**Kick-off: benchtop TOC analyser with a four-axis syringe autosampler**

Our customer supplies and services instruments for waterworks and industrial water laboratories. They need an analyser that burns a dose of water in oxygen, measures the carbon and works through a batch unattended. It must also measure inorganic carbon without a refit. Expect 400 a year. This is a middle-priced instrument: cost matters, but a blocked or leaking gas path costs the customer more.

What it must do:
- Take at least 50 samples in the laboratories' open cups, 17 mm across and 45 mm high. Solids must stay suspended while cups wait.
- Inject 50 to 400 µL, adjustable in steps of 0.5 µL or finer.
- Burn at up to 950 °C.

Where it stands:
- On a 750 mm deep bench, with everything that moves in use and all rear connections inside that depth. At most 600 mm wide with any doors shut, and under cupboards 1,100 mm above the bench.
- At most 45 kg complete, carried by two people.
- Indoors at 15 to 35 °C. Samples and waste are acidic, and drips are normal.

What it connects to:
- 230 V mains, 400 W.
- Laboratory oxygen at 4 to 6 bar.
- The customer's PC, by RS-232 on a 9-pin D-sub.

Safety and service:
- Design to IEC 61010-1.
- A software fault must not let the hot zone overheat.
- A power cut must not drop anything onto a hand or a cup, or break the sampling parts.
- Laboratory staff renew the combustion filling themselves, with the instrument on its bench and the sampler in place.

Processes, suppliers and layout are open. Please report any target that is missed or can only be settled by test.

**Design reasoning**

**Getting a drop with solids in it to the furnace**

Solids must reach the furnace with the water. A sampler beside the cabinet could send each dose through a hose, but grit settles in hoses. The 242 mm rack would also leave only 358 mm of the permitted 600 for furnace and electronics. So the sampler goes on top, and its needle injects straight into an upright furnace. The cabinet is 513 mm wide.

The rack has ten columns at 22.5 mm and six rows at 20 mm, 60 places. Two magnet-filled tubes turn beneath it, each under the middle of three rows, and tumble a stirring flea in each cup. I estimate 13 mT at the weakest place, still to be tested.

I could move the rack in Y and keep the needle in one line. But 60 brim-full cups hold 60 × 8 mL = 0.48 kg of open liquid, which would slop at every start. The rack stands still and the needle does the travelling: 380 mm in X, 108 mm in Y and 165 mm in Z. That covers the rack, the furnace port, the inorganic-carbon port, an acid bottle and a rinse cup.

**A port that opens for a needle**

A septum is the simplest port, and I use one on the cool inorganic-carbon vessel. Over the furnace, silicone crumbs cut by the needle would fall in and read as carbon. There I use a 2 mm ground stainless flap between two PTFE seats, each pressed against it by an FKM O-ring. During injection a silicone seal on the needle closes the port instead. The tip then stands just over 1 mm inside the combustion tube.

The O-rings press with about 15 N. Two faces at a friction of 0.1 to 0.2 drag with 3 to 6 N. A 16 mm cylinder, driven by the oxygen at 4 bar, pulls with 0.4 × (201 − 28) = 69 N, so a sticky flap still opens. Its valve is bistable: after a power cut the flap stays put and doesn't shut on the needle.

The quartz tube is 16 mm outside. A relief valve limits the gas to 0.5 bar, so the thrust on the tube is 201 mm² × 0.05 = 10 N. A folded rest takes it off the glass below.

The heater is a bought 300 W unit with 34 mm of fibre round its muffle. At 0.15 W/m K, the side loss is 2π × 0.15 × 0.14 × 810 / ln(100/32) = 94 W, which leaves power for the ends and the water. Two thermocouples stand inside the muffle, level with the catalyst. One controls. The other drops a two-pole safety relay at 1010 °C through a latching comparator, without software.

From the tube the gas passes a glass coil, the cooled condensate vessel, two water traps and a halogen trap to the infrared cell. Water runs back to sumps, which a two-channel pump empties.

**An arm that stays square**

The whole arm slides in Y across a carriage on the X beam. Arm and tower could be two plates bolted together, but a 0.2 mm gap across a 60 mm joint would tilt the needle by 0.55 mm over the Z stroke. I fold one 4.76 mm aluminium plate for both, and mill the Y and Z rail seats in one holding after the bend.

The beam is an extrusion with an 8 mm sole and web. Arm and lift weigh about 2.85 kg. If all of it hung at the needle, fully forward and 185 mm from the web, the moment would be 5.2 N m. Over 379 mm between post pairs, the twist lowers the tip by about 0.1 mm. The port's funnel is 5 mm wide for a 1.1 mm needle, so teaching the positions is enough. No axis has an encoder; each counts steps from an optical switch.

- **X:** about 3.4 kg at 2 m/s² needs 7 N plus friction and cable drag. A 0.42 N m stepper on a 7.96 mm pulley radius gives 53 N at standstill, and I count on 35 N.
- **Y:** a 6 mm lead screw gives 0.03 mm a step. I count on 80 N and run the motor at reduced current.
- **Z:** the lift weighs about 0.45 kg, or 4.4 N. A 0.28 N m stepper on 9.55 mm gives 29 N, of which I count on 21 N. The power-off brake holds 0.14 / 0.00955 = 14.7 N, over three times the weight.
- **Plunger:** a 2 mm lead and 200 steps give 0.01 mm. With the 3.26 mm syringe bore, that is 0.083 µL. O-rings under the flange and the button take up the syringe's play.

All four run on bought miniature ball rails. Flat cables roll in loops along the beam, up the arm and down to the lift, clamped at both ends of each loop.

**What 400 a year allows**

Cabinet walls are laser-cut, folded and powder-coated steel, 1.2 to 2.7 mm thick, with pressed-in nuts so that panels fit from outside. Carriage, saddle, lift bridge and syringe carrier are milled aluminium; seats, nuts and posts are turned. None of these needs a dedicated mould; the extrusions for the beam and the heat sink each need a die.

The doors are the exception: injection-moulded flame-retardant ABS, with grip, catch bosses and magnet seats in one piece. Two moulds for 400 pairs a year is thin. Folded doors would need no moulds but more pieces, and I haven't costed the difference.

Most wetted parts are quartz, glass, PTFE, PVDF and HDPE; needle, flap and furnace head are stainless steel. The needle guide and bottle holder are PVDF too. Acetal would cost less, but strong mineral acid attacks it, and both would be wearing parts.

**Building it and getting back in**

Gas box and detector go on the floor pan, then the furnace, the inner walls with pumps and electrics, and the lid. The tube and vessel go down through a hatch. The beam is screwed to four posts from above, then the arm is fitted and the cables plugged in before the beam is closed. The front, the side walls and the rack come last.

To renew the filling, staff let the furnace cool, shut off and vent the oxygen, park the arm to the right, pull the mains plug, and take off the left wall (four screws) and the furnace cover. They free the clamp under the tube, the head's bracket and the port's hoses and sensor, and lift head and tube out through the hatch. The sampler stays on. So does the wall's earth wire, since a forgotten one could leave the wall live after a fault. About 0.5 m of slack lies in the rear left corner, so that the wall can stand beside the cabinet.

**Check against the brief**

- **Samples:** met, 60 places for the 50 asked, though the rear row lies only 1 mm inside the Y travel. The cups pass only 3.8 mm under the tower, so taller ones can't be used. An unattended run through a full rack is to be tested.
- **Solids in suspension:** to be tested with real sludge.
- **Dose:** range met, 500 µL for the 400 µL asked; step met, 0.083 µL against 0.5 µL. Accuracy is to be tested. So is injection speed, since 400 µL becomes about 2.2 L of steam at 950 °C.
- **950 °C:** to be tested, also with the heater held to 240 W, together with the temperature at the tube's O-ring.
- **Inorganic carbon:** no refit needed, as the second port has its own acid pump. How completely the carbon is driven out is to be tested.
- **Width:** met, 523 mm of 600 mm with doors shut, from the left wall's screw heads to the beam's right end.
- **Depth:** met, 667 mm from the doors to the arm at its rearmost, which leaves 750 − 667 = 83 mm. The rear wall lies 548 mm behind the doors' front, so the rear connections fit too, in 750 − 548 = 202 mm. Hinged doors, up to 242 mm wide, would swing out over the bench's front edge. So the doors pull off ball catches: they come free after 10 mm and lift away. Both catches of a door sit near its outer edge, so one hand must pull there and the other at the grip, or the studs jam. How easily that goes is to be tested. The lead to the left door's lamp has a plug on the inner wall.
- **Height:** met, 960 mm under cupboards at 1,100 mm.
- **Mass:** budgeted at 39 kg without the guard, which leaves 45 − 39 = 6 kg for it. To be weighed with the guard on. Two people can't carry it properly yet: it has no handles, and the 12 mm under the cabinet is too little for fingers. Grips must be added, out of the same 6 kg.
- **Acid, drips and room temperature:** to be tested, with the stainless needle as a weak point. The furnace cover's open 20 mm finger hole would let drips in and needs a plug; the gaps round the port and the vessel's cap need seals.
- **400 W:** to be tested. Everything at full load at once would miss it. The heater leaves 100 W. Sampler at full current, cooler, fans, pumps, flow controller and infrared source add up to 99.5 W before valves, relays and supply losses. The sampler takes 60 W of that, so the controller keeps the arm parked with its four motors off during warm-up. Only the stirrer runs on, with 2 × 2 = 4 W, so that solids don't settle: 300 + 39.5 + 4 = 343.5 W. After that it holds the heater to 240 W whenever the arm's motors are on: 240 + 99.5 W. Either way at least 56 W are left for valves, relays and losses.
- **Oxygen and PC:** met, with a regulator for 6 bar in and 4 bar out, and a D-sub 9 on the rear wall. On a 4 bar supply the flap's cylinder pulls with a little less than 69 N, still far above the 6 N of drag.
- **Blocked or leaking gas path:** a flow meter behind the infrared cell shows either as a loss against the inflow. Tightness and clogging are to be tested.
- **Overheating:** independent trip provided; its function is to be tested.
- **Power cut:** the brake holds the lift, and the bistable valve leaves the flap open round the needle. How far the lift sinks before the brake bites is to be tested.
- **Renewing the filling:** to be tested with laboratory staff. The way out is clear and the sampler stays on, but the left wall must come off, and the guard must leave room to lift out the tube.
- **IEC 61010-1:** missed until the sampler has a guard; the rest is to be tested. The gap between arm and beam is open and there is no separate stop button, only the mains switch. Hands must stay out of the rack while it runs. This is the point I expect an assessor to question. A clear guard round the sampler must keep hands out, with a switch that cuts all power to the sampler when it is opened, so that the lift's brake bites too. How it opens under the cupboards and keeps within the width, depth and height allowed has to be worked out.
- **Cost:** not costed.

The model that follows doesn't have the guard, the grips or the furnace cover's plug and seals yet. It won't be released until they are in.

design.py (build123d, millimetres) builds the pieces and their assembly, and ends with product, the parts list, where each made piece names the folder of its shop programs. Its other words: bodies: what moves as one, the first standing still; joins: how the copies of a body hold; joints: a tree, each at 0 in the pose drawn; stops: copies that meet at the end of a range; couples: gears, screws, belts and cables; followers: pushed along until they touch; cables: drawn only; order: each copy with the way it comes from, and how far; show: about six seconds of the product at work; yearly: how many are made in a year; spec: the ratings, loads, sizes and flows of such a product; drives: what moves each axis; tools: tool points with their payload; unit: two parts of one bought reducer or screw. Part 1 of 6:

FILE: design.py
"""Benchtop TOC analyzer with a four-axis syringe autosampler."""

import math
from functools import cache

from build123d import *


# ---------------------------------------------------------------- Stock and holes
PANEL, DECK, STRIP, FRAME_T, PLATE, BOARD = 1.21, 1.52, 1.9, 2.66, 6.35, 1.6
CLEAR = {2: 2.4, 2.5: 2.9, 3: 3.4, 4: 4.5, 5: 5.5}
PITCH = {2: 0.4, 2.5: 0.45, 3: 0.5, 4: 0.7, 5: 0.8, 6: 1}
CLINCH_HOLE = {3: 4.2, 4: 5.4}
SINK_D, CBORE_D, CBORE_H = 6.8, 6, 3.2  # seats of M3 heads
# The mouths of milled bores and pockets, and the outer edges, get a lead-in of 0.3 on the machine.
# Metal blanks over 300 long are brushed on both faces before they are folded, which breaks their cut edges 0.3; the break isn't drawn

# ---------------------------------------------------------------- Cabinet; origin on the bench, under the middle of the crease
HALF, HEIGHT, REAR, BOTTOM = 256.5, 464, 508, 12
CREASE, LEAN, PLINTH, WRAP, SEAM = 55, 10, 36, 16, 1
SLOPE = math.tan(math.radians(LEAN))
BROW = (HEIGHT - CREASE) * SLOPE
INSIDE = HALF - PANEL
PAN, FLOOR, CEILING, LID = BOTTOM + FRAME_T, BOTTOM + FRAME_T + DECK, HEIGHT - FRAME_T - DECK, HEIGHT - FRAME_T
BACK, LIP, LIP_HOLE, CHASSIS = REAR - 1.5, 20, 12, 251.5
PAN_FRONT, LID_FRONT, SKIRT, SKIRT_FRONT = 42, 80, 23, 90
INNER_WALL, PARTITION = 180, 20
RIB_HALF, RIB_Y, RIB_H = 249.5, (426, 485.5), 25
FOOT_D, FOOT_SEAT = 38, 6
FEET = [(x, y) for x in (-200, 200) for y in (88, 440)]
PAN_WALL_SCREWS, LID_WALL_SCREWS = [(108, 26), (428, 26)], [(152, 451), (428, 451)]
VENT_COUNT, VENT_PITCH, VENT_LENGTH, VENT_WIDTH, VENT_TOP, VENT_Y = 22, 7, 74, 3.2, 426, 130
BLANK_Y, BLANK_Z, BLANK_LAP = (277, 378), (159, 388), 14
BLANK_STUDS = [(y, z) for y in (BLANK_Y[0] - 7, BLANK_Y[1] + 7) for z in (BLANK_Z[0] + 25, BLANK_Z[1] - 25)]
LEFT_EARTH, RIGHT_EARTH, STUD_FLANGE, WASHER_T = (470, 70), (470, 76), (4.5, 0.8), 0.5  # weld studs ISO 13918 PT M3
CHASSIS_ROW = (-170, -20, 170)
FRAME_FOOT, FRAME_HEAD = 51, 92  # screw rows of the front frame
FRAME_ROW = (-150, 0, 150)
INNER_SCREWS = [(x, INNER_WALL + LIP_HOLE) for x in CHASSIS_ROW]
REAR_SCREWS = [(x, BACK - LIP_HOLE) for x in CHASSIS_ROW]
PARTITION_SCREWS = [(PARTITION + LIP_HOLE, y) for y in (225, 399)]
WALL_FEET = INNER_SCREWS + PARTITION_SCREWS + REAR_SCREWS
HATCH_X, HATCH_Y, HATCH_LAP, FINGER_HOLE = (-228, -130), (215, 392), 8, (-179, 240)
BAY_END, BAY_REAR = -58, 309  # the hatch's bay over the condensate vessel and its hoses
FLAP_SWITCH = (-30, 228)

# ---------------------------------------------------------------- Doors; x across, y up the leaning frame from the crease, z out of it
FRONT = Location(Plane((0, 0, CREASE), (1, 0, 0), (0, -1, SLOPE)))
DOOR_EDGE, DOOR_SPLIT, DOOR_GAP, DOOR_LIFT, DOOR_WALL, FLANK_DRAFT, DRAFT = 230, 14, 3, 1, 3, 5, 1.5
DOOR_FOOT, DOOR_CHIN, DOOR_WAIST, DOOR_BROW, DOOR_HEAD = 1, (26, 47), (205, 30), (393, 37), 410
GROOVES, GROOVE_WIDTH, GROOVE_DEPTH, DOOR_ROUND = (77, 334), 3, 2.5, 2
BAND, BAND_SEAT, INSERT_T = (163.5, 246.5), 27, 3
LEFT_INSERT, RIGHT_INSERT, INSERT_R = (-227.5, -19), (19, 169.5), 3
GRIP, GRIP_FLOOR = 31, 15
DOOR_FILLET = DOOR_WALL / 2  # in the corners between walls
DOT_MIDDLE, DOT_PITCH, DOT_D = (-41.5, 185), 10, 3.6
DOTS = [(DOT_MIDDLE[0] + DOT_PITCH * a, DOT_MIDDLE[1] + DOT_PITCH * b) for a in (-1, 0, 1) for b in (-1, 0, 1)]
DOOR_LAMP, LAMP_D, LAMP_HOLE = (-20.5, GROOVES[0]), 10, 6.5
OPENING, OPENING_Y, OPENING_R, SPEAR_NOTCH = 204, (30, 372), 25, 220
SPEAR_X, SPEAR_Z, SPEAR_Y = 241, -5.8, (105, 305)
DOOR_LINK = (-150, 375)  # plug of the left door's lamp, on the inner wall
LEAF_SCREW, BOSS_X, BOSS_PITCH, BOSS_END, BOSS_D, BOSS_HOLE = (221, 16), (209, 185), 14, 18, 7, 2.7
DOOR_RIB_X, DOOR_RIB_T = (140, 226.2), 1.4
CATCH_OFF, CATCH_Y, MAGNET_D, MAGNET_H = 30, 380, 10, 3

# ---------------------------------------------------------------- Furnace and ports; origin under the furnace port
PORT_X, PORT_Y = -186, 307
FURNACE = Pos(PORT_X, PORT_Y)
HEATER_D, HEATER_Z, HEATER_BORE, SPIGOT_D, JACKET_T = 100, (180, 400), 19, 46, 0.61
SPIGOT_H = 1  # ends 0.5 inside the shelf, clear of the thermocouples' flanges
JACKET_BORE, MUFFLE_D, MUFFLE_BORE, MUFFLE_Z = HEATER_D + 0.2, 32, 29, (205, 345)
HEATER_POSTS, HEATER_PINS, TERMINAL_Z, TERMINAL_EAR, TERMINAL_SCREWS = [(-10, -32), (10, -32)], 166, 160, 3, [(-22, -50), (22, -50)]
PROBE_X, PROBE_D, PROBE_HEAD, PROBE_SCREW, PROBE_FLANGE, PROBE_LENGTH, SLEEVE_D, SLEEVE_BORE = -12, 1.5, 5, -30, 3.6, 98, 4, 2
PROBE_SCREWS = [(x, 0) for x in (PROBE_SCREW, -PROBE_SCREW)]
SHELF_EARTH, JACKET_EARTH = (-44, 44), 200
STAND_X, STAND_Y, STAND_SCREW, STAND_TOP = 58, 64, 35, HEATER_Z[1] + DECK
LEG_FLANGE, SHELF_X = 16, 54.5
STAY_X, STAY_END, STAY_TOP, STAY_FEET, STAY_SCREWS = (32, 58), -35, 420, [(45, -42), (45, -53)], [(39, 411.5), (51, 411.5)]
STAND_FEET = [(x, y) for x in (-STAND_SCREW, STAND_SCREW) for y in (-STAND_Y - LIP_HOLE, STAND_Y + LIP_HOLE)]
SHELF_TOPS = (HEATER_Z[0], STAND_TOP)
TUBE_D, TUBE_BORE, TUBE_TOP, BALL_Z, BALL_R, STEM_D = 16, 13.4, 451.5, 138, 6.5, 7
FORK_JAW, SOCKET_FOOT = 1.5, BALL_Z - BALL_R - 3
REST_X, REST_Z, REST_HALF, REST_FORK, REST_SCREWS = (-15, 12), (102, SOCKET_FOOT - FORK_JAW), 15, STEM_D + 2, [(-6, 112), (6, 112)]
BED_Z, WOOL_H, BED_H, MAT_H = 245, 12, 40, 20
HEAD_D, HEAD_Z, HEAD_THREAD, HEAD_END, HEAD_NOSE, HEAD_RELIEF = 38, (448, 476), 24, 430, 3, 4
SOCKET_D, THROAT_D, THROAT_TOP, NEEDLE_WAY, GAS_INLET_Z, INLET_FLAT, INLET_FLAT_TOP = 16.3, 8, 469, 3, 454, 18, 459.5
GLAND, GLAND_GAP, RING_D, NUT_FLOOR = 2.75, 0.6, 22.2, 425.5  # the legs of the O-ring's three-cornered gland, and the travel that the nut has in hand
HEAD_SCREWS = [(-15.5, 0), (15.5, 0)]
NUT_D, NUT_Z, NUT_HOLE, FINE = 32, (422.5, 443), 16.5, 1.5
BRACKET_X, BRACKET_Y, BRACKET_FOOT = 28, 40, 18
BRACKET_SCREWS = [(x, y) for x in (-22, 22) for y in (-BRACKET_Y - 10, BRACKET_Y + 10)]
PORT_HALF, PORT_SPAN, PORT_Z = 25, (-22, 42), (460, 488)
PORT_SCREWS = [(x, y) for x in (-11.5, 11.5) for y in (-9, 9)]
FLAP_HALF, FLAP_SPAN, FLAP_T, FLAP_NECK, FLAP_STROKE, FLAP_PLAY = 7, (-17, 27.2), 2, 4, 10, 0.3
FLAP_Z = (HEAD_Z[1] + FLAP_PLAY, HEAD_Z[1] + FLAP_PLAY + FLAP_T)
FLAP_ROOF, RAM_Z = FLAP_Z[1] + FLAP_PLAY, sum(FLAP_Z) / 2
SEAT_D, SEAT_T, SEAT_STEM, SEAT_SPIGOT, SEAT_GLAND, NOZZLE_TOP, FUNNEL_D = 10, 2.5, 6, 3.3, 1.3, 492, 5  # the gland squeezes a 1.5 cord by 13 %
SEAT_FLOORS = (FLAP_Z[0] - SEAT_T - SEAT_GLAND, FLAP_Z[1] + SEAT_T + SEAT_GLAND)
RAM_SIZE, RAM_BORE, RAM_ROD, RAM_SCREW, RAM_PORTS, ROD_NUT_H = (30, 21, 34), 16, 6, 11.5, (-4, -30), 3.2
CARRIER_FACE, CARRIER_Z, CARRIER_SCREWS = 64, (200, 380), [(48, 215), (48, 365)]
VESSEL, VESSEL_D, VESSEL_TOP, NECK_THREAD = (94, -25), 22, 472, 14
NECK_PITCH = 2.5  # glass thread GL14 to DIN 168
SEPTUM_D, SEPTUM_H, CAP_D, CAP_Z, CAP_ROOF, CAP_HOLE = 12.5, 3, 20, (460, 476.6), 2, 5
COOLER_HALF, COOLER_Z, PELTIER_T, LAGGING = 20, (315, 375), 4, 6
COOLER_MID = sum(COOLER_Z) / 2
COOLER_SCREWS = [(VESSEL[1] + y, COOLER_MID + z) for y in (-14, 14) for z in (-20, 20)]
SINK_HALF, SINK_LENGTH, SINK_BASE, SINK_HEIGHT, SINK_SCREW, FIN, FINS = 28, 80, 5, 30, 25, 2, (-17.5, -11, -4.5, 4.5, 11, 17.5)
COIL, COIL_R, COIL_PITCH, COIL_TURNS, COIL_FOOT, RISER, RISER_CLIPS = (112, 30), 18, 12, 8.5, 290, (76, 14), (225, 270)
COIL_BORE, COIL_BEND, COIL_LEG, SUMP_D, SUMP_Z, SUMP_NIPPLE = 4.4, 12, (115, 110), 14, (98, 120), 86

# ---------------------------------------------------------------- Wet side, gas box, detector and electrics
PUMPS, PUMP_MOTOR_D, PUMP_EARS = [(-150, 320), (-70, 320)], 32, 26
TRAP_X, TRAP_Z, HALOGEN_X, HALOGEN_Z, HALOGEN_SPAN, TRAP_NECK, CLIP_STAND = 50, (255, 350), 130, 290, 40, 16, 20
CLIPS = [(TRAP_X, TRAP_Z[0]), (TRAP_X, TRAP_Z[1]), (HALOGEN_X - HALOGEN_SPAN / 2, HALOGEN_Z), (HALOGEN_X + HALOGEN_SPAN / 2, HALOGEN_Z)]
GROMMET_HOLE = 20
WALL_GROMMETS = [(-92, 425), (-110, 225), (190, 340), (-60, 110)]
PARTITION_GROMMETS = [(300, 425), (410, 130), (400, 75), (300, 275)]
TRAY, TRAY_SIZE = (-110, 118), (150, 100, 24)
LAMP_BOARD, LAMP_BOARD_SIZE, LAMP_BOARD_HOLE, LAMP_PITCH, STANDOFF = (190, 400), (76, 30), 33, 10, 10
LAMP_ROW, LAMP_PLUG = [(LAMP_PITCH * k, 6) for k in range(-2, 3)], (0, -8)
CONTROLLER, CONTROLLER_SIZE, BOARD_MARGIN = (310, 350), (170, 110), 5
CONTROLLER_PLUGS = {  # middle and number of poles
    **{name: ((16 * k - 64, 47), poles) for k, (name, poles) in enumerate({"door lamp": 2, "flap switch": 2, "furnace fan": 2, "case fan": 2, "heater relay": 2, "safety relay": 2, "computer": 3, "accessory": 5, "sampler": 4}.items())},
    **{name: ((16 * k - 64, -47), poles) for k, (name, poles) in enumerate({"acid pump": 2, "drain pump": 2, "cooler fan": 2, "cooler": 4, "thermocouple": 2, "purge valve": 2, "flap valve": 3, "oxygen valve": 2, "pressure": 3}.items())},
    "lamp board": ((-74, 20), 6), "infrared source": ((-74, -6), 2), "infrared sensor": ((-74, -24), 3), "flow": ((76, -24), 4), "supply": ((76, 16), 2),
    "guard": ((-74, 37), 2), "flap sensor": ((76, 32), 2), "outflow": ((76, -5), 3),
}
SUPPLY, SUPPLY_SIZE, SUPPLY_SCREW = (295, 195), (159, 97, 30), 39
RELAYS, RELAY_SCREW = [(440, 190), (440, 280)], 24
FANS, FAN_SIZE, FAN_DEPTH, FAN_PITCH, FAN_HOLE, COOLER_FAN, COOLER_FAN_PITCH = [(-70, 370), (140, 370)], 80, 25, 71.5, 4.4, 60, 50
INLET, INLET_CUT, INLET_SCREW = (195, 200), (28, 48), 20
REAR_EARTH, PAN_EARTH, LID_EARTH, INNER_EARTH, PARTITION_EARTH, LEG_EARTH = (150, 175), (180, 470), (150, 415), (225, 150), (470, 120), (0, 130)
EARTH_BAR, BAR_SIZE, BAR_EAR, BAR_STUD, BAR_WIRE = (150, 152), (84, 9, 9), 3, 50, 4.5
BAR_WAYS, BAR_STUDS = [8 * k - 36 for k in range(10)], [(EARTH_BAR[0] + x, EARTH_BAR[1]) for x in (-BAR_STUD, BAR_STUD)]
DSUBS, DSUB_CUT, DSUB_SLANT, DSUB_SCREW, DSUB_HOLE = [(70, 270), (70, 240)], (20.5, 11.4, 2.5), 10, 12.5, 3.1  # D-sub 9 to IEC 60807-3, mounted from behind
JACK_D, JACK_PITCH, JACK_HEX, JACK_STUD = 2.85, 0.635, 4.75, 5  # 4-40 UNC
SAMPLER_SOCKET, SOCKET_THREAD = (215, 410), 12
UNIONS, RELIEF, BULKHEAD_THREAD = [(-130, 110), (-210, 150)], (-10, 190), 10
BARB_D, BARB_TOOTH, BARB_TIP, BARB_BORE = 4, 4.8, 3.4, 2  # for hose of 4 bore
BULKHEADS = [(-170, 200), (-120, 200), (-70, 200), (70, 110), (130, 110), (190, 110)]
MANIFOLD, MANIFOLD_SIZE, GALLERY_D, GALLERY_DEPTH, GAS_THREAD, GAS_STUD = (-200, 420), (96, 30, 30), 9, 80, 10, 5.8
VALVES, MANIFOLD_SCREWS, GAS_PORT = (-28, 0, 28), [(-41, -8), (-41, 8)], 6
FLOW_CONTROLLER, FLOW_SCREW, FLOW_PORT, FLOW_BASE = (-40, 440), 25, 30, 26
FLOW_METER, METER_SIZE, METER_SCREW, METER_PORT = (70, 330), (22, 56, 26), 12, 20
DETECTOR, CELL_LENGTH, CELL_D, CELL_BORE, CELL_SPIGOT, CELL_SPIGOT_D = (130, 340), 130, 19.05, 12.7, 10, 17
CELL_GROOVE, END_BLOCK, BEAM_HEIGHT, WINDOW_D, WINDOW_T, MODULE_SCREW, END_FOOT = (14.6, 2, 4), (44, 24, 44), 24, 20, 2, 16, 14
WINDOW_POCKET = 2.5

# ---------------------------------------------------------------- Ball guides: rail width, height, hole pitch, screw, seat depth; block width, top, underside, length, holes along and across
GUIDES = {
    "MGN15H": (15, 10, 40, 3, 4.5, 32, 16, 4, 58.8, 25, 25),
    "MGN12H": (12, 8, 25, 3, 4.5, 27, 13, 3, 45.4, 20, 20),
    "MGN9H": (9, 6.5, 20, 3, 3.5, 20, 10, 2, 39.9, 16, 15),
    "MGN7C": (7, 4.8, 15, 2, 2.3, 17, 8, 1.5, 22.5, 8, 12),
}
NEMA17, NEMA17_PITCH, NEMA11, NEMA11_PITCH, PILOT_D, SHAFT_D = 42, 31, 28, 23, 22, 5
FLANGES = {NEMA17: (NEMA17_PITCH, 3, 4.5), NEMA11: (NEMA11_PITCH, 2.5, 2.5)}  # hole pitch, screw, and the least depth of thread in the catalogues
BELT_PITCH, BELT_WIDTH, BELT_T, X_TEETH, Z_TEETH, Y_LEAD, PLUNGER_LEAD = 2.5, 6, 1.3, 20, 24, 6, 2
CLAMP_DEPTH, CLAMP_LINE, CLAMP_SCREW, CLAMP_WEB = 11.5, 5, 5.5, 2.5
SWITCH_EAR, FLAG_TIP, FLAG_D, BUFFER_D = 7.5, 4.8, 2, 8
RAIL_SEAT, SEAT_MARGIN, LEDGE, DOWEL_D, DOWEL_SLIP = 0.25, 1.5, 2, 3, 3.03  # each rail lies in a milled seat against pins, each block against a ledge
CABLE_CLAMP, CABLE_WINDOW, CABLE_LINE, CABLE_FLOOR, LAYER = (11.4, 8, 9.6), (9.4, 5.6), 5.9, 1.4, 1.3
LINK_X, LINK_EAR, LINK_H = (3.5, 9.5), 1.6, 11  # in-line plugs, from their screw
X_RANGE, Y_RANGE, Z_RANGE, PLUNGER_RANGE, GUIDE_RANGE = (-8, 372), (-36, 72), (-105, 60), (0, 62), (0, 64.5)

# ---------------------------------------------------------------- Beam; origin in the middle of its lower front edge
BEAM_AT = (10, 405, 498)
BEAM = Pos(*BEAM_AT)
BEAM_HALF, BEAM_DEPTH, BEAM_H = 255 - PLATE, 88, 102
SOLE, WEB, WEB_TOP, SOLE_FRONT = (DECK, DECK + 8), (42.5, 50.5), BEAM_H - DECK, 3.2
COVER_LIP, COVER_PLAY = 14, 0.6  # the cover's lip slides in a step of the sole
CAP_SCREWS = [(14, sum(SOLE) / 2), (BEAM_DEPTH - 14, sum(SOLE) / 2), (sum(WEB) / 2, 82)]
POSTS, POST_D, POST_COLLAR, POST_TAP = [(-208, 32), (-160, 71), (180, 32), (210, 71)], 16, (22, 6), 13
TOP_COVER_SCREWS, COVER_SINK, REAR_COVER_SCREWS, SLOT = [(x, sum(WEB) / 2) for x in (-140, 30, 200)], 5, (-225, 0, 180), (65.4, 77.2)
BEAM_LAMP, BEAM_EARTH = (-212.5, 13.5), (-240, 55)  # a screw and lock nut under the left end take an antistatic lead
BEAM_SOCKET, BEAM_GROMMET, LAMP_LINK = (228, 80), (-220, 26), (-240, 24)
X_RAIL, X_RAIL_LENGTH, CARRIAGE_X, CARRIAGE_HALF, CARRIAGE_T = (-13, 72), 450, -198, 22, 9.53
X_FACE, X_PINS = WEB[1] - RAIL_SEAT, [(x, X_RAIL[1] - (GUIDES["MGN15H"][0] + DOWEL_D) / 2) for x in (-193, -13, 167)]
CARRIAGE_Y, CARRIAGE_Z = X_FACE + GUIDES["MGN15H"][6], (13.5, BEAM_H + 2.5)  # the flat cables cross under it
CARRIAGE_NOTCH, CARRIAGE_REBATE = (-185, 89), (3.5, 22)  # room for the cables
SOLE_CLAMP, CARRIAGE_CLAMP, CABLE_SHELF_X, CABLE_SHELF_Z, CABLE_SHELF_Y = (10, 80.6), (-179.5, 76), (-165, 15), (34, 48), 76.5
X_MOTOR, X_IDLER, X_BELT_Z, X_FLAG_Z = 224, -233.5, 33, 17
X_BELT_Y = CARRIAGE_Y - CLAMP_WEB - BELT_WIDTH / 2
X_BUFFERS = [(CARRIAGE_X + reach + way * (GUIDES["MGN15H"][8] + BUFFER_D + 2) / 2, z) for reach, way in zip(X_RANGE, (-1, 1)) for z in (59.5, 84.5)]
DRIVER_BOARD, DRIVER_BOARD_SIZE, BOARD_SPACER = (60, 54), (190, 76), 6
DRIVER_PLUGS = {"Y": ((-60, -30), 7), "Z": ((-20, -30), 9), "plunger": ((20, -30), 7), "X": ((60, -30), 4), "X home": ((-86, -12), 3), "lamp": ((-86, 12), 2), "stirrer": ((86, -12), 2), "line": ((86, 12), 4)}
BOARD_PROPS = {CONTROLLER_SIZE: [(-8, 27), (8, -22)], DRIVER_BOARD_SIZE: [(0, -33)]}  # further screws near the plugs
WEB_WAYS, WEB_WAY_D, SOLE_WAY = [(-120, 16), (228, 90)], 10, (140, 26)  # cable ways
WEB_WINDOW, WEB_WINDOW_LENGTH = (-65, 16), 34  # passes the flat cables with their plugs on

# ---------------------------------------------------------------- Arm and tower; origin on the needle, level with the tower's foot
TOWER_Z = 550
TOWER = Pos(PORT_X, PORT_Y, TOWER_Z)
TOWER_X, TOWER_Y, TOWER_H, TOWER_NOSE, TOWER_CAP = (-37, 24), (-14, 62), 407, 23, 3
WINDOW_HALF, WINDOW_TOP, SLIT_FRONT, SLIT_H = 18.5, 204, 0, 2
ARM_Z, ARM_END = (BEAM_AT[2] + CARRIAGE_Z[1] - TOWER_Z, 112), 246
ARM_PLAY = 0.6  # between the arm's cover and the tips of the rail's screws
SPINE_T, SPINE_R, SPINE_FRONT = 4.76, 6, -9.5
LINING = (TOWER_X[0] + PANEL, TOWER_X[1] - PANEL)
SPINE_FACE, SPINE_BACK, ARM_ROOF = LINING[0] + SPINE_T, TOWER_Y[1] - SPINE_T, ARM_Z[1] - PANEL
RAIL_FACE = SPINE_FACE - RAIL_SEAT
TOWER_SCREWS, CAP_LUG_SCREW, THUMB_SCREW = [(1, 123), (1, 300)], (-3.5, 395), (2, 210)
END_PLATE_Y = (TOWER_NOSE - PLATE, TOWER_NOSE)
END_PLATE_TOP = 107  # clear of the Z block and the purge capillary while the lower Z buffer gives
END_PLATE_SCREWS, END_COVER_SCREWS, Y_BUFFER = (64, 100), (20, 85), (-5, 58)
Y_AXIS_Z, Y_RAIL_Y, Y_RAIL_LENGTH, Y_BLOCK_Y, Y_SCREW_D, Y_SCREW_END = 85, 108, 168, 131, 6.35, 27
MOUNT_Y, MOUNT_FOOT, MOUNT_SCREWS, ARM_COVER_SCREWS = (194, 203.53), 63, (76, 94), (-24, -2)
MOUNT_WAY = (5, 106.5)  # corner of the notch for the motor's cable
Y_PINS = [(y, Y_AXIS_Z - (GUIDES["MGN12H"][0] + DOWEL_D) / 2) for y in (45, 171)]
CABLE_X, TRAY_CLAMP, POST_CLAMP, SPINE_CLAMP, BRIDGE_CLAMP = 16.5, 134, 172.5, 200, 236  # the cables' lane in arm and tower, and its clamps
CABLE_POST_Y, CABLE_POST_Z, CABLE_POST_WIDTH, CABLE_POST_SCREWS = (168, MOUNT_Y[0]), (76, 96), 10, [(CABLE_X, 81), (CABLE_X, 91)]
SADDLE_X, SADDLE_Y, SADDLE_FOOT, SADDLE_TOP, SADDLE_NOSE = (RAIL_FACE + GUIDES["MGN12H"][6], 9), (108, 154), 61, 100, 105.5
SADDLE_TAIL, SADDLE_TRAY, SADDLE_PINS, SADDLE_SEATS = (-24, 11), (22, 139), (-20.5, 7.5), (2, 5.5)
SADDLE_SEAT = BEAM_AT[1] + CARRIAGE_Y + CARRIAGE_T / 2 - PORT_Y
SADDLE_SCREWS, Y_FLAG, Y_NUT_D, Y_NUT_SCREW = (-12, -1), (116, 64), 10, 9.5
Z_RAIL_Y, Z_RAIL_Z, Z_RAIL_LENGTH, Z_BLOCK_Z = 33, 212.5, 215, 236
Z_PINS = [(Z_RAIL_Y - (GUIDES["MGN9H"][0] + DOWEL_D) / 2, z) for z in (122, 302)]
Z_BELT_X, Z_BELT_Y, Z_MOTOR, Z_IDLER, Z_SPACER, Z_CLAMP = -3, 50, 381, 131, 22, 260
Z_LINK = (13, Z_MOTOR)  # between the motor's spacers, above all that moves
BRAKE_D, BRAKE_H, CAP_LUGS, CAP_LUG_REAR = 32, 13, (-19, 13), 0.5  # the cap's two lugs straddle the brake
Z_BUFFERS, Z_FLAG = [(42.5, 106), (23.5, 321)], (40, 277)
BRIDGE_X, BRIDGE_Z, BRIDGE_TOP, BRIDGE_LEG, BRIDGE_RELIEF = (RAIL_FACE + GUIDES["MGN9H"][6], -14), (220, 250), 282, 6, 1.5
BRIDGE_SCREWS, BRIDGE_PINS = [(9, 227), (9, 241)], [(16, 225), (-8, 245)]

# ---------------------------------------------------------------- Syringe carrier, in the tower's frame
LIFT_X, LIFT_Y, LIFT_Z, LUG_FRONT = (-28, 20.5), (11, 16), (72, 257), -6
LOWER_LUG, UPPER_BAR, TOP_BOSS, LATCH_POST = (72, 83), (149, 158), (10.5, 242), ((-14, -5.5), (103, 127))
BARREL_D, BARREL_END, FLANGE_Z, FLANGE_SIZE, SEAL_Z, SEAL_D, BUTTON_Z, BUTTON_D = 8, 63, 153.5, (14, 10, 3), 42, 9, 165, 8
PURGE_PORT, LATCH_SCREWS, LATCH_T = 138, [(-9.7, 108), (-9.7, 122)], 3
ROD_D, RODS, GUIDE_T, ROD_THREAD, ROD_RELIEF = 4, (14, -23), 7.5, 7.5, 1.5
GUIDE_Y, GUIDE_GATE = (-7, 11), SEAL_D + 0.5
P_RAIL_Z, P_RAIL_LENGTH, P_BLOCK_Z = 213.5, 85, 182.5
SLIDE_X, SLIDE_Z, SLIDE_FOOT, SLIDE_FRONT = (-25.5, 10), (159, 194), 170, -BUTTON_D / 2
P_AXIS, P_NUT_D, P_NUT_Z, P_NUT_SCREW, P_FLAG, P_PLATE_T = (-15, 4), 8, (178, 194), 187, (-22, 164), 3.04  # motor and plate pass the spine and the cover at 2 or more
P_PLATE_PINS, P_PIN_D, P_PIN_SLIP, P_PIN_SEAT = [(17.5, 5), (3.5, 13.5)], 2, 2.03, 5
P_PIN_SLOT = (2.8, 2.05)  # for the first pin, in line with the second
P_PLATE_SCREWS, CLAMP_PLATE_SCREW, PURGE_WAY = [(15.5, -1), (15.5, 11)], (-9.3, BUTTON_Z), (17, 218)
BUTTON_H, FLANGE_GLAND, BUTTON_GLAND = 3.1, 1.2, 1.6  # an O-ring under flange and button presses each up against its slot

# ---------------------------------------------------------------- Rack and bottle; origin on the lid, under the rack's middle
RACK_AT = (80, 328)
RACK = Pos(*RACK_AT, LID)
PLATFORM_X, PLATFORM_HALF, PLATFORM_H = (-122, 158), 66, 500 - LID
PLATFORM_SCREWS, PLATFORM_FEET = (12, 28), (-45, 45)
RACK_PINS, PIN_D, PIN_LAND, PIN_H, PIN_TIP, PIN_STUD, PIN_RELIEF = [(-90, 0), (67.5, 0)], 8, 1.5, 6.5, 2, 7, 1.3  # unevenly spaced, so the rack seats one way only
CORNER_SCREW_Y, CORNER_NOTCH = -58.5, 10
COLUMNS, ROWS, FILLED, COLUMN_PITCH, ROW_PITCH = 10, 6, 8, 22.5, 20
PLACES = [(COLUMN_PITCH * (c - (COLUMNS - 1) / 2), ROW_PITCH * (r - (ROWS - 1) / 2)) for c in range(COLUMNS) for r in range(ROWS)]
VIAL_D, VIAL_H, RACK_SIZE, RACK_DECKS = 17, 45, (242, 124), (7, 19)
HANDLE_X, HANDLE_SPAN, HANDLE_H, HANDLE_D, HANDLE_R = 116.5, 90, 40.5, 3, 6
ROLLERS = [(y, PLATFORM_H - DECK - 10) for y in (-30, 30)]  # each lies under the middle one of three rows
ROLLER_D, ROLLER_WALL, ROLLER_HALF, ROLLER_MAGNET, ROLLER_POCKET, STIRRER_SHAFT = 12.7, 1.2, 105, 50, 17, 3
HUB_H, HUB_SPIGOT, BUSH_D, BUSH_H, BUSH_SEAT = 7, (10.2, 5), 6, 4, 3.5
STIRRER_FACE, STIRRER_DROP, STIRRER_SCREWS, GEAR_MOTOR, GEAR_MOTOR_SCREW = 116, 22, [(128, -10), (128, 10)], (16, 35), 5.5
HOLDER_X, HOLDER_Y, HOLDER_H, HOLDER_FLOOR = (-190, -124), (-10, 66), 26, 5.5
BOTTLE, BOTTLE_D, CUP, CUP_D, CUP_H, CUP_BORE, CUP_FLOOR = (-163, 15), 42, (-138, 50), 22, 51, 17, 6
BOTTLE_FLOOR = 16.5  # within the needle's reach
HOLDER_SCREWS, DRAIN_D, DRAIN_BORE, DRAIN_H, DRAIN_WAY = [(-180, 55), (-132, 0)], 5, 3, 12, 17
DRAIN_HEAD, DRAIN_GROOVE, DRAIN_BARB = 4.5, (7.5, 2), 30


# ================================================================ Modelling features
PLANES = {"X": Plane.YZ, "Y": Plane.XZ, "Z": Plane.XY}
CUT = Mode.SUBTRACT


def both(half):
    return (-half, half)


def about(middle, size):
    return (middle - size / 2, middle + size / 2)


def corners(at, along, across=None):
    return [(a, b) for a in about(at[0], along) for b in about(at[1], across or along)]


def across(axis, span):
    """The plane from which a feature runs along the axis through span."""
    return PLANES[axis].offset(-max(span) if axis == "Y" else min(span))


def outline(points):
    """A polygon; a third number rounds that corner."""
    with BuildSketch() as sketch:
        Polygon(*[p[:2] for p in points], align=None)
        for p in points:
            if len(p) > 2 and p[2]:
                fillet(sketch.vertices().sort_by_distance((p[0], p[1], 0))[0], p[2])
    return sketch.sketch


def pad(axis, sketch, span, mode=Mode.ADD):
    plane = across(axis, span)
    extrude(plane * sketch, abs(span[1] - span[0]), dir=plane.z_dir, mode=mode)


def prism(axis, points, span, mode=Mode.ADD):
    pad(axis, outline(points), span, mode)


def slab(axis, a, b, span, radius=0, mode=Mode.ADD):
    prism(axis, [(a[0], b[0], radius), (a[1], b[0], radius), (a[1], b[1], radius), (a[0], b[1], radius)], span, mode)


def block(x, y, z, mode=Mode.ADD):
    with Locations((min(x), min(y), min(z))):
        Box(*(abs(b - a) for a, b in (x, y, z)), align=Align.MIN, mode=mode)


def rods(axis, spots, d, span, mode=Mode.ADD):
    with Locations(*[across(axis, span).location * Pos(*spot) for spot in spots]):
        Cylinder(d / 2, abs(span[1] - span[0]), align=(Align.CENTER, Align.CENTER, Align.MIN), mode=mode)


def rod(d, span, axis="Z", at=(0, 0), mode=Mode.ADD):
    rods(axis, [at], d, span, mode)


def holes(axis, spots, d, span):
    rods(axis, spots, d, span, CUT)


def slots(axis, spots, length, width, span, angle=0):
    with BuildSketch() as sketch:
        with Locations(*spots):
            SlotOverall(length, width, rotation=angle)
    pad(axis, sketch.sketch, span, CUT)


def sinks(axis, spots, face, way, d=SINK_D, angle=90):
    """Countersinks in the face at that level; way points into the metal."""
    deep = d / 2 / math.tan(math.radians(angle / 2))
    span = (face, face + way * deep)
    wide_first = (way > 0) != (axis == "Y")
    with Locations(*[across(axis, span).location * Pos(*spot) for spot in spots]):
        Cone(*((d / 2, 0) if wide_first else (0, d / 2)), deep, align=(Align.CENTER, Align.CENTER, Align.MIN), mode=CUT)


def spin(profile, mode=Mode.ADD):
    """Revolves (radius, z) corners about z."""
    revolve(Plane.XZ * outline(profile), Axis.Z, mode=mode)


def hexagon(flats, span, mode=Mode.ADD):
    with BuildSketch() as sketch:
        RegularPolygon(flats / 2, 6, major_radius=False)
    pad("Z", sketch.sketch, span, mode)


def tapered(x, y, z, draft, mode=Mode.ADD):
    """A block that is x by y at z[0] and narrows by the draft toward z[1]."""
    less = abs(z[1] - z[0]) * math.tan(math.radians(draft))
    ends = [Pos(0, 0, level) * outline([(x[0] + k, y[0] + k), (x[1] - k, y[0] + k), (x[1] - k, y[1] - k), (x[0] + k, y[1] - k)]) for level, k in zip(z, (0, less))]
    loft([end.face() for end in ends], ruled=True, mode=mode)


def section(path, t, radius=None):
    """Sheet of thickness t on the left of the path, bent at each corner over the inner radius."""
    radius, points = radius or t, [Vector(*p) for p in path]
    ways = [(b - a).normalized() for a, b in zip(points, points[1:])]
    near, far = [], []
    for point, before, after in zip(points, [ways[0], *ways], [*ways, ways[-1]]):
        left = Vector(0, 0, 1).cross(before + after) * (t / (1 + before.dot(after)))
        turn = before.cross(after).Z
        radii = (0, 0) if abs(turn) < 1e-9 else (radius + t, radius) if turn > 0 else (radius, radius + t)
        near.append((point.X, point.Y, radii[0]))
        far.append((point.X + left.X, point.Y + left.Y, radii[1]))
    return outline(near + far[::-1])


def folded(axis, path, t, span, radius=None):
    pad(axis, section(path, t, radius), span)


def flange(start, end, outward, toward, t, height, radius=None):
    """Bends the plate's edge from start to end, given on its outer face, through 90 degrees."""
    start, end, reach = Vector(start), Vector(end), (radius or t) + t
    plane = Plane(start, outward, Vector(outward).cross(Vector(toward)))
    extrude(plane * section([(-1, 0), (reach, 0), (reach, height)], t, radius), (end - start).length, dir=(end - start).normalized())


WAYS = {"+X": (1, 0, 0), "-X": (-1, 0, 0), "+Y": (0, 1, 0), "-Y": (0, -1, 0), "+Z": (0, 0, 1), "-Z": (0, 0, -1)}


def seat(point, z="+Z", x=None):
    """A place with its z and x along the named ways."""
    return Location(Plane(point, WAYS[x or ("+Y" if z[1] == "X" else "+X")], WAYS[z]))


def seats(way, spots, level, frame=Location(), x=None):
    """Places on the face at that level, looking along way."""
    k = "XYZ".index(way[1])
    return [frame * seat((*spot[:k], level, *spot[k:]), way, x) for spot in spots]


def moved(spots, by):
    return [(a + by[0], b + by[1]) for a, b in spots]


def rail_holes(guide, length):
    pitch = GUIDES[guide][2]
    count = int((length - 8) // pitch) + 1
    return [pitch * (k - (count - 1) / 2) for k in range(count)]


def rail_seat(axis, middle, size, face):
    """A shallow pocket, a little larger than the rail."""
    slab(axis, *[about(at, length + 2 * SEAT_MARGIN) for at, length in zip(middle, size)], (face, face + RAIL_SEAT), 3.5, CUT)


def pitch_radius(teeth):
    return teeth * BELT_PITCH / (2 * math.pi)


def belt_radius(teeth):
    """To the middle of the belt's thickness."""
    return pitch_radius(teeth) - 0.25


def board_holes(size):
    return corners((0, 0), size[0] - 2 * BOARD_MARGIN, size[1] - 2 * BOARD_MARGIN) + BOARD_PROPS[size]


X_RAIL_SCREWS = [(X_RAIL[0] + s, X_RAIL[1]) for s in rail_holes("MGN15H", X_RAIL_LENGTH)]
Y_RAIL_SCREWS = [(Y_RAIL_Y + s, Y_AXIS_Z) for s in rail_holes("MGN12H", Y_RAIL_LENGTH)]
Z_RAIL_SCREWS = [(Z_RAIL_Y, Z_RAIL_Z + s) for s in rail_holes("MGN9H", Z_RAIL_LENGTH)]
P_RAIL_SCREWS = [(0, P_RAIL_Z + s) for k, s in enumerate(rail_holes("MGN7C", P_RAIL_LENGTH)) if k in (0, 2, 3, 5)]
X_BLOCK_SCREWS = corners((CARRIAGE_X, X_RAIL[1]), *GUIDES["MGN15H"][9:])
Y_BLOCK_SCREWS = corners((Y_BLOCK_Y, Y_AXIS_Z), *GUIDES["MGN12H"][9:])
Z_BLOCK_SCREWS = corners((Z_RAIL_Y, Z_BLOCK_Z), *GUIDES["MGN9H"][:8:-1])
P_BLOCK_SCREWS = corners((0, P_BLOCK_Z), *GUIDES["MGN7C"][:8:-1])
X_CLAMP = (CARRIAGE_X, X_BELT_Z + belt_radius(X_TEETH))
X_CLAMP_SCREWS = [(x, X_CLAMP[1] + CLAMP_LINE) for x in about(CARRIAGE_X, 2 * CLAMP_SCREW)]
Z_CLAMP_X, Z_CLAMP_Y = Z_BELT_X - belt_radius(Z_TEETH), Z_BELT_Y - BELT_WIDTH / 2 - CLAMP_WEB
Z_CLAMP_SCREWS = [(Z_CLAMP_X - CLAMP_LINE, z) for z in about(Z_CLAMP, 2 * CLAMP_SCREW)]
X_HOME, Y_HOME, Z_HOME = (CARRIAGE_X + X_RANGE[0], X_FLAG_Z), (Y_FLAG[0] - Y_RANGE[1], Y_FLAG[1]), (Z_FLAG[0], Z_FLAG[1] + Z_RANGE[1])
X_HOME_SCREW, Y_HOME_SCREW = (X_HOME[0] + SWITCH_EAR, X_HOME[1]), (Y_HOME[0] + SWITCH_EAR, Y_HOME[1])
Z_HOME_SCREW, P_HOME_SCREW = (Z_HOME[0], Z_HOME[1] + SWITCH_EAR), (P_FLAG[0], P_FLAG[1] - SWITCH_EAR)
POSTS_ON_LID = moved(POSTS, BEAM_AT)
PLATFORM_ENDS = (PLATFORM_X[0] + PLATE, PLATFORM_X[1] - PLATE)
PLATFORM_ON_LID = moved([(x, y) for x in PLATFORM_ENDS for y in PLATFORM_FEET], RACK_AT)
HOLDER_ON_LID = moved(HOLDER_SCREWS, RACK_AT)
END_BLOCKS = [way * (CELL_LENGTH / 2 - CELL_SPIGOT) for way in (-1, 1)]
DETECTOR_SCREWS = [(DETECTOR[0] + x, DETECTOR[1] + y + math.copysign(END_BLOCK[1] / 2, y)) for x in both(END_FOOT) for y in END_BLOCKS]
FLOW_SCREWS = [(x, FLOW_CONTROLLER[1]) for x in about(FLOW_CONTROLLER[0], 2 * FLOW_SCREW)]
METER_SCREWS = [(FLOW_METER[0], y) for y in about(FLOW_METER[1], 2 * METER_SCREW)]
UNIT_SCREWS = [*moved(MANIFOLD_SCREWS, MANIFOLD), *FLOW_SCREWS, *METER_SCREWS, *DETECTOR_SCREWS]
CARRIAGE_SCREWS, CARRIAGE_PINS = (moved([(x, SADDLE_SEAT) for x in row], (PORT_X - BEAM_AT[0], PORT_Y - BEAM_AT[1])) for row in (SADDLE_SCREWS, SADDLE_PINS))
PUMP_SCREWS = [(x + s, z) for x, z in PUMPS for s in both(PUMP_EARS)]
LAMP_BOARD_SCREWS = [(x, LAMP_BOARD[1]) for x in about(LAMP_BOARD[0], 2 * LAMP_BOARD_HOLE)]
CONTROLLER_SCREWS = moved(board_holes(CONTROLLER_SIZE), CONTROLLER)
DRIVER_BOARD_SCREWS = moved(board_holes(DRIVER_BOARD_SIZE), DRIVER_BOARD)
SUPPLY_SCREWS = [(y, SUPPLY[1]) for y in about(SUPPLY[0], 2 * SUPPLY_SCREW)]
RELAY_SCREWS = [(y, z + s) for y, z in RELAYS for s in both(RELAY_SCREW)]
FAN_SCREWS = [spot for fan in FANS for spot in corners(fan, FAN_PITCH)]
INLET_SCREWS = [(x, INLET[1]) for x in about(INLET[0], 2 * INLET_SCREW)]
DSUB_SCREWS = [(x + s, z) for x, z in DSUBS for s in both(DSUB_SCREW)]
LEAF_SCREWS = [(side * LEAF_SCREW[0], y + s) for side in (-1, 1) for y in SPEAR_Y for s in both(LEAF_SCREW[1])]


# ================================================================ Cabinet
def make_floor_pan():
    """Carries the furnace, the gas box and the detector"""
    with BuildPart() as pan:
        slab("Z", both(INSIDE - 2 * DECK), (PAN_FRONT, BACK), (PAN, FLOOR))
        for side in (-1, 1):
            edge = side * (INSIDE - 2 * DECK)
            flange((edge, SKIRT_FRONT, PAN), (edge, BACK - 2, PAN), (side, 0, 0), (0, 0, 1), DECK, SKIRT)
        holes("X", PAN_WALL_SCREWS, CLINCH_HOLE[3], both(HALF))
        holes("Z", FEET, CLINCH_HOLE[4], (0, FLOOR))
        holes("Z", [*WALL_FEET, *moved(STAND_FEET, (PORT_X, PORT_Y)), *[(x, FRAME_FOOT) for x in FRAME_ROW]], CLINCH_HOLE[3], (0, FLOOR))
        holes("Z", [PAN_EARTH], 4, (0, FLOOR))
        holes("Z", UNIT_SCREWS, CLEAR[4], (0, FLOOR))
    return pan.part


def hatch(lap):
    """The head with its tube, and the condensate vessel with its hoses on, lift straight out through it"""
    left, right, end = HATCH_X[0] - lap, HATCH_X[1] + lap, BAY_END + lap
    front, far, rear = HATCH_Y[0] - lap, BAY_REAR + lap, HATCH_Y[1] + lap
    return [(*corner, 6) for corner in ((left, front), (end, front), (end, far), (right, far), (right, rear), (left, rear))]


def make_lid():
    with BuildPart() as lid:
        slab("Z", both(INSIDE - 2 * DECK), (LID_FRONT, BACK), (CEILING, LID))
        for side in (-1, 1):
            edge = side * (INSIDE - 2 * DECK)
            flange((edge, SKIRT_FRONT, LID), (edge, BACK - 2, LID), (side, 0, 0), (0, 0, -1), DECK, SKIRT)
        through = (CEILING, LID)
        holes("X", LID_WALL_SCREWS, CLINCH_HOLE[3], both(HALF))
        # Furnace hatch, ports and fixings
        prism("Z", hatch(0), through, CUT)
        holes("Z", [FLAP_SWITCH], SOCKET_THREAD + 0.2, through)
        holes("Z", WALL_FEET, CLEAR[3], through)
        holes("Z", [(x, FRAME_HEAD) for x in FRAME_ROW], CLINCH_HOLE[3], through)
        holes("Z", [LID_EARTH], 4, through)
        holes("Z", moved([CUP], RACK_AT), BULKHEAD_THREAD + 0.2, through)
        holes("Z", POSTS_ON_LID, CLEAR[5], through)
        holes("Z", PLATFORM_ON_LID + HOLDER_ON_LID, CLEAR[4], through)
    return lid.part


def make_lid_rib():
    """A channel under the lid takes the sampler's posts"""
    with BuildPart() as rib:
        (front, rear), low = RIB_Y, CEILING - RIB_H
        folded("X", [(rear, low), (rear, CEILING), (front, CEILING), (front, low)], STRIP, both(RIB_HALF))
        holes("Z", POSTS_ON_LID, CLEAR[5], (CEILING - STRIP, CEILING))
    return rib.part


def make_front_frame():
    """Its jambs hold the doors' ball catches."""
    with BuildPart() as frame:
        path = [(FRAME_HEAD + 8, HEIGHT), (BROW, HEIGHT), (0, CREASE), (PLINTH, BOTTOM), (FRAME_FOOT + 8, BOTTOM)]
        folded("X", path, FRAME_T, both(HALF - WRAP - SEAM))
        holes("Z", [(x, FRAME_FOOT) for x in FRAME_ROW], CLEAR[3], (BOTTOM, PAN))
        holes("Z", [(x, FRAME_HEAD) for x in FRAME_ROW], CLEAR[3], (LID, HEIGHT))
        # Door opening, with a notch for each catch's spear
        with BuildSketch(FRONT) as opening:
            with Locations((0, sum(OPENING_Y) / 2)):
                RectangleRounded(2 * OPENING, OPENING_Y[1] - OPENING_Y[0], OPENING_R)
            with Locations(*[(0, y) for y in SPEAR_Y]):
                RectangleRounded(2 * SPEAR_NOTCH, 12, 2.5)
            with Locations(*LEAF_SCREWS):
                Circle(CLEAR[3] / 2)
        extrude(opening.sketch, -FRAME_T, mode=CUT)
    return frame.part

def side_wall(side):
    """A shallow pan that wraps round the plinth, the front, the top and the rear."""
    face, bend = side * HALF, 2 * PANEL
    rim = [Vector(0, y, z) for y, z in ((PLINTH, BOTTOM), (0, CREASE), (BROW, HEIGHT), (REAR, HEIGHT), (REAR, BOTTOM))]
    ways = [(b - a).normalized() for a, b in zip(rim, rim[1:])]
    outs = [Vector(1, 0, 0).cross(way) for way in ways]
    inner = [rim[0] + Vector(0, bend / -outs[0].Y, 0)]
    inner += [point - (a + b) * (bend / (1 + a.dot(b))) for point, a, b in zip(rim[1:], outs, outs[1:])]
    inner += [rim[-1] - outs[-1] * bend]
    with BuildPart() as wall:
        prism("X", [(p.Y, p.Z) for p in inner], (face, side * INSIDE))
        for k, (way, out) in enumerate(zip(ways, outs)):
            start, end = inner[k] + way * (0.3 if k else 1.5), inner[k + 1] - way * 0.3
            flange(start + Vector(face, 0, 0), end + Vector(face, 0, 0), out, (-side, 0, 0), PANEL, WRAP)
        holes("X", PAN_WALL_SCREWS + LID_WALL_SCREWS, CLEAR[3], (face, side * INSIDE))
    return wall.part


def make_left_wall():
    with BuildPart() as wall:
        add(side_wall(-1))
        through = (-HALF, -INSIDE)
        slots("X", [(VENT_Y - k * VENT_PITCH * SLOPE, VENT_TOP - k * VENT_PITCH) for k in range(VENT_COUNT)], VENT_LENGTH, VENT_WIDTH, through)
        slab("X", BLANK_Y, BLANK_Z, through, 1.5, CUT)
    return wall.part


def make_right_wall():
    """Plain"""
    with BuildPart() as wall:
        add(side_wall(1))
    return wall.part


def make_blank():
    """Closes the opening for a solids furnace."""
    with BuildPart() as blank:
        slab("X", (BLANK_Y[0] - BLANK_LAP, BLANK_Y[1] + BLANK_LAP), (BLANK_Z[0] - BLANK_LAP, BLANK_Z[1] + BLANK_LAP), (0, PANEL), 4)
        holes("X", BLANK_STUDS, STUD_FLANGE[0] + 0.5, (0, PANEL))
    return blank.part


def make_furnace_cover():
    """Lies over the hatch, located by the port block that stands through it"""
    with BuildPart() as cover:
        prism("Z", hatch(HATCH_LAP), (0, PANEL))
        front, rear = PORT_Y + PORT_SPAN[0] - 0.5, PORT_Y + PORT_SPAN[1] + 0.5
        slab("Z", about(PORT_X, 2 * PORT_HALF + 1), (front, rear), (0, PANEL), 3.5, CUT)
        slab("Z", about(PORT_X, RAM_SIZE[0] + 2), (front, rear + RAM_SIZE[2] + 4), (0, PANEL), 3, CUT)
        holes("Z", moved([VESSEL], (PORT_X, PORT_Y)), CAP_D + 3, (0, PANEL))
        holes("Z", [FINGER_HOLE], 20, (0, PANEL))
    return cover.part


def make_inner_wall():
    """Carries the pumps and traps behind the doors"""
    with BuildPart() as wall:
        folded("X", [(INNER_WALL + LIP, CEILING), (INNER_WALL, CEILING), (INNER_WALL, FLOOR), (INNER_WALL + LIP, FLOOR)], DECK, both(CHASSIS))
        through = (INNER_WALL, INNER_WALL + DECK)
        holes("Z", INNER_SCREWS, CLEAR[3], (FLOOR, FLOOR + DECK))
        holes("Z", INNER_SCREWS, CLINCH_HOLE[3], (CEILING - DECK, CEILING))
        holes("Y", PUMPS, PUMP_MOTOR_D + 1, through)
        holes("Y", PUMP_SCREWS + CLIPS + [DOOR_LINK], CLINCH_HOLE[3], through)
        holes("Y", [INNER_EARTH], 4, through)
        slots("Y", moved(STAY_SCREWS, (PORT_X, 0)), 6, CLEAR[3], through, 90)
        holes("Y", [(PORT_X + VESSEL[0], COOLER_MID)], 8, through)  # reaches the vessel's set screw
        holes("Y", WALL_GROMMETS, GROMMET_HOLE, through)
        holes("Y", LAMP_BOARD_SCREWS, CLINCH_HOLE[3], through)
        holes("Y", moved(LAMP_ROW, LAMP_BOARD), 4, through)
        slots("Y", [(x, z) for x in range(-240, -195, 8) for z in (310, 390)], 66, 4, through, 90)
        slots("Y", [(x, 70) for x in range(70, 200, 12)], 60, 4, through, 90)
    return wall.part


def make_partition():
    """Parts the furnace from the electrics, and carries these"""
    with BuildPart() as wall:
        through, bend = (PARTITION, PARTITION + DECK), 2 * DECK
        slab("X", (INNER_WALL + 2, BACK - 2), (FLOOR + bend, CEILING - bend), through)
        slab("X", (RIB_Y[0] - 2, RIB_Y[1] + 2), (CEILING - RIB_H - 1.5, HEIGHT), through, 2, CUT)
        for z, way, end in ((FLOOR + bend, -1, BACK - LIP - 2), (CEILING - bend, 1, RIB_Y[0] - 5)):
            flange((PARTITION, INNER_WALL + LIP + 2, z), (PARTITION, end, z), (0, 0, way), (1, 0, 0), DECK, LIP)
        holes("Z", PARTITION_SCREWS, CLEAR[3], (FLOOR, FLOOR + DECK))
        holes("Z", PARTITION_SCREWS, CLINCH_HOLE[3], (CEILING - DECK, CEILING))
        holes("X", CONTROLLER_SCREWS, CLINCH_HOLE[3], through)
        holes("X", SUPPLY_SCREWS, CLEAR[3], through)
        holes("X", RELAY_SCREWS, CLINCH_HOLE[3], through)
        holes("X", [PARTITION_EARTH], 4, through)
        holes("X", PARTITION_GROMMETS, GROMMET_HOLE, through)
    return wall.part


def dsub_cut(x, z):
    """The D-shaped opening that lets a cable's shell in over the socket's."""
    width, height, r = DSUB_CUT
    slant = math.radians(DSUB_SLANT)
    top = width / 2 - r + r / math.tan(math.pi / 4 - slant / 2)
    foot = top - height * math.tan(slant)
    return [(x + top, z + height / 2, r), (x - top, z + height / 2, r), (x - foot, z - height / 2, r), (x + foot, z - height / 2, r)]


def make_rear_wall():
    """Fans, mains inlet, interfaces and gas ports"""
    with BuildPart() as wall:
        folded("X", [(BACK - LIP, FLOOR), (BACK, FLOOR), (BACK, CEILING), (BACK - LIP, CEILING)], DECK, both(CHASSIS))
        through = (BACK - DECK, BACK)
        holes("Z", REAR_SCREWS, CLEAR[3], (FLOOR, FLOOR + DECK))
        holes("Z", REAR_SCREWS, CLINCH_HOLE[3], (CEILING - DECK, CEILING))
        for step in range(5):
            length = round(2 * math.sqrt(38**2 - (7.5 * step + 2) ** 2))
            slots("Y", sorted({(x, z + way * 7.5 * step) for x, z in FANS for way in (-1, 1)}), length, 4.5, through)
        holes("Y", FAN_SCREWS, CLEAR[4], through)
        slab("Y", about(INLET[0], INLET_CUT[0]), about(INLET[1], INLET_CUT[1]), through, 1, CUT)  # IEC 60320 C14 module
        holes("Y", INLET_SCREWS, CLINCH_HOLE[3], through)
        holes("Y", [REAR_EARTH, *BAR_STUDS], 4, through)
        for spot in DSUBS:
            prism("Y", dsub_cut(*spot), through, CUT)  # D-sub 9
        holes("Y", DSUB_SCREWS, DSUB_HOLE, through)
        holes("Y", [SAMPLER_SOCKET], SOCKET_THREAD + 0.2, through)
        holes("Y", [*UNIONS, RELIEF, *BULKHEADS], BULKHEAD_THREAD + 0.2, through)
    return wall.part


# ================================================================ Doors
DOOR_ARC = Edge.make_three_point_arc(DOOR_CHIN, DOOR_WAIST, DOOR_BROW)


def door_face(y):
    """How far the door's hollowed face stands from the frame."""
    return DOOR_ARC.arc_center.Y - math.sqrt(DOOR_ARC.radius**2 - (y - DOOR_ARC.arc_center.X) ** 2)


def door_span(side):
    return (-DOOR_EDGE, DOOR_SPLIT - DOOR_GAP / 2) if side < 0 else (DOOR_SPLIT + DOOR_GAP / 2, DOOR_EDGE)


def door_bosses(side):
    return [(side * x, y + s) for y in SPEAR_Y for s in both(BOSS_PITCH) for x in BOSS_X]
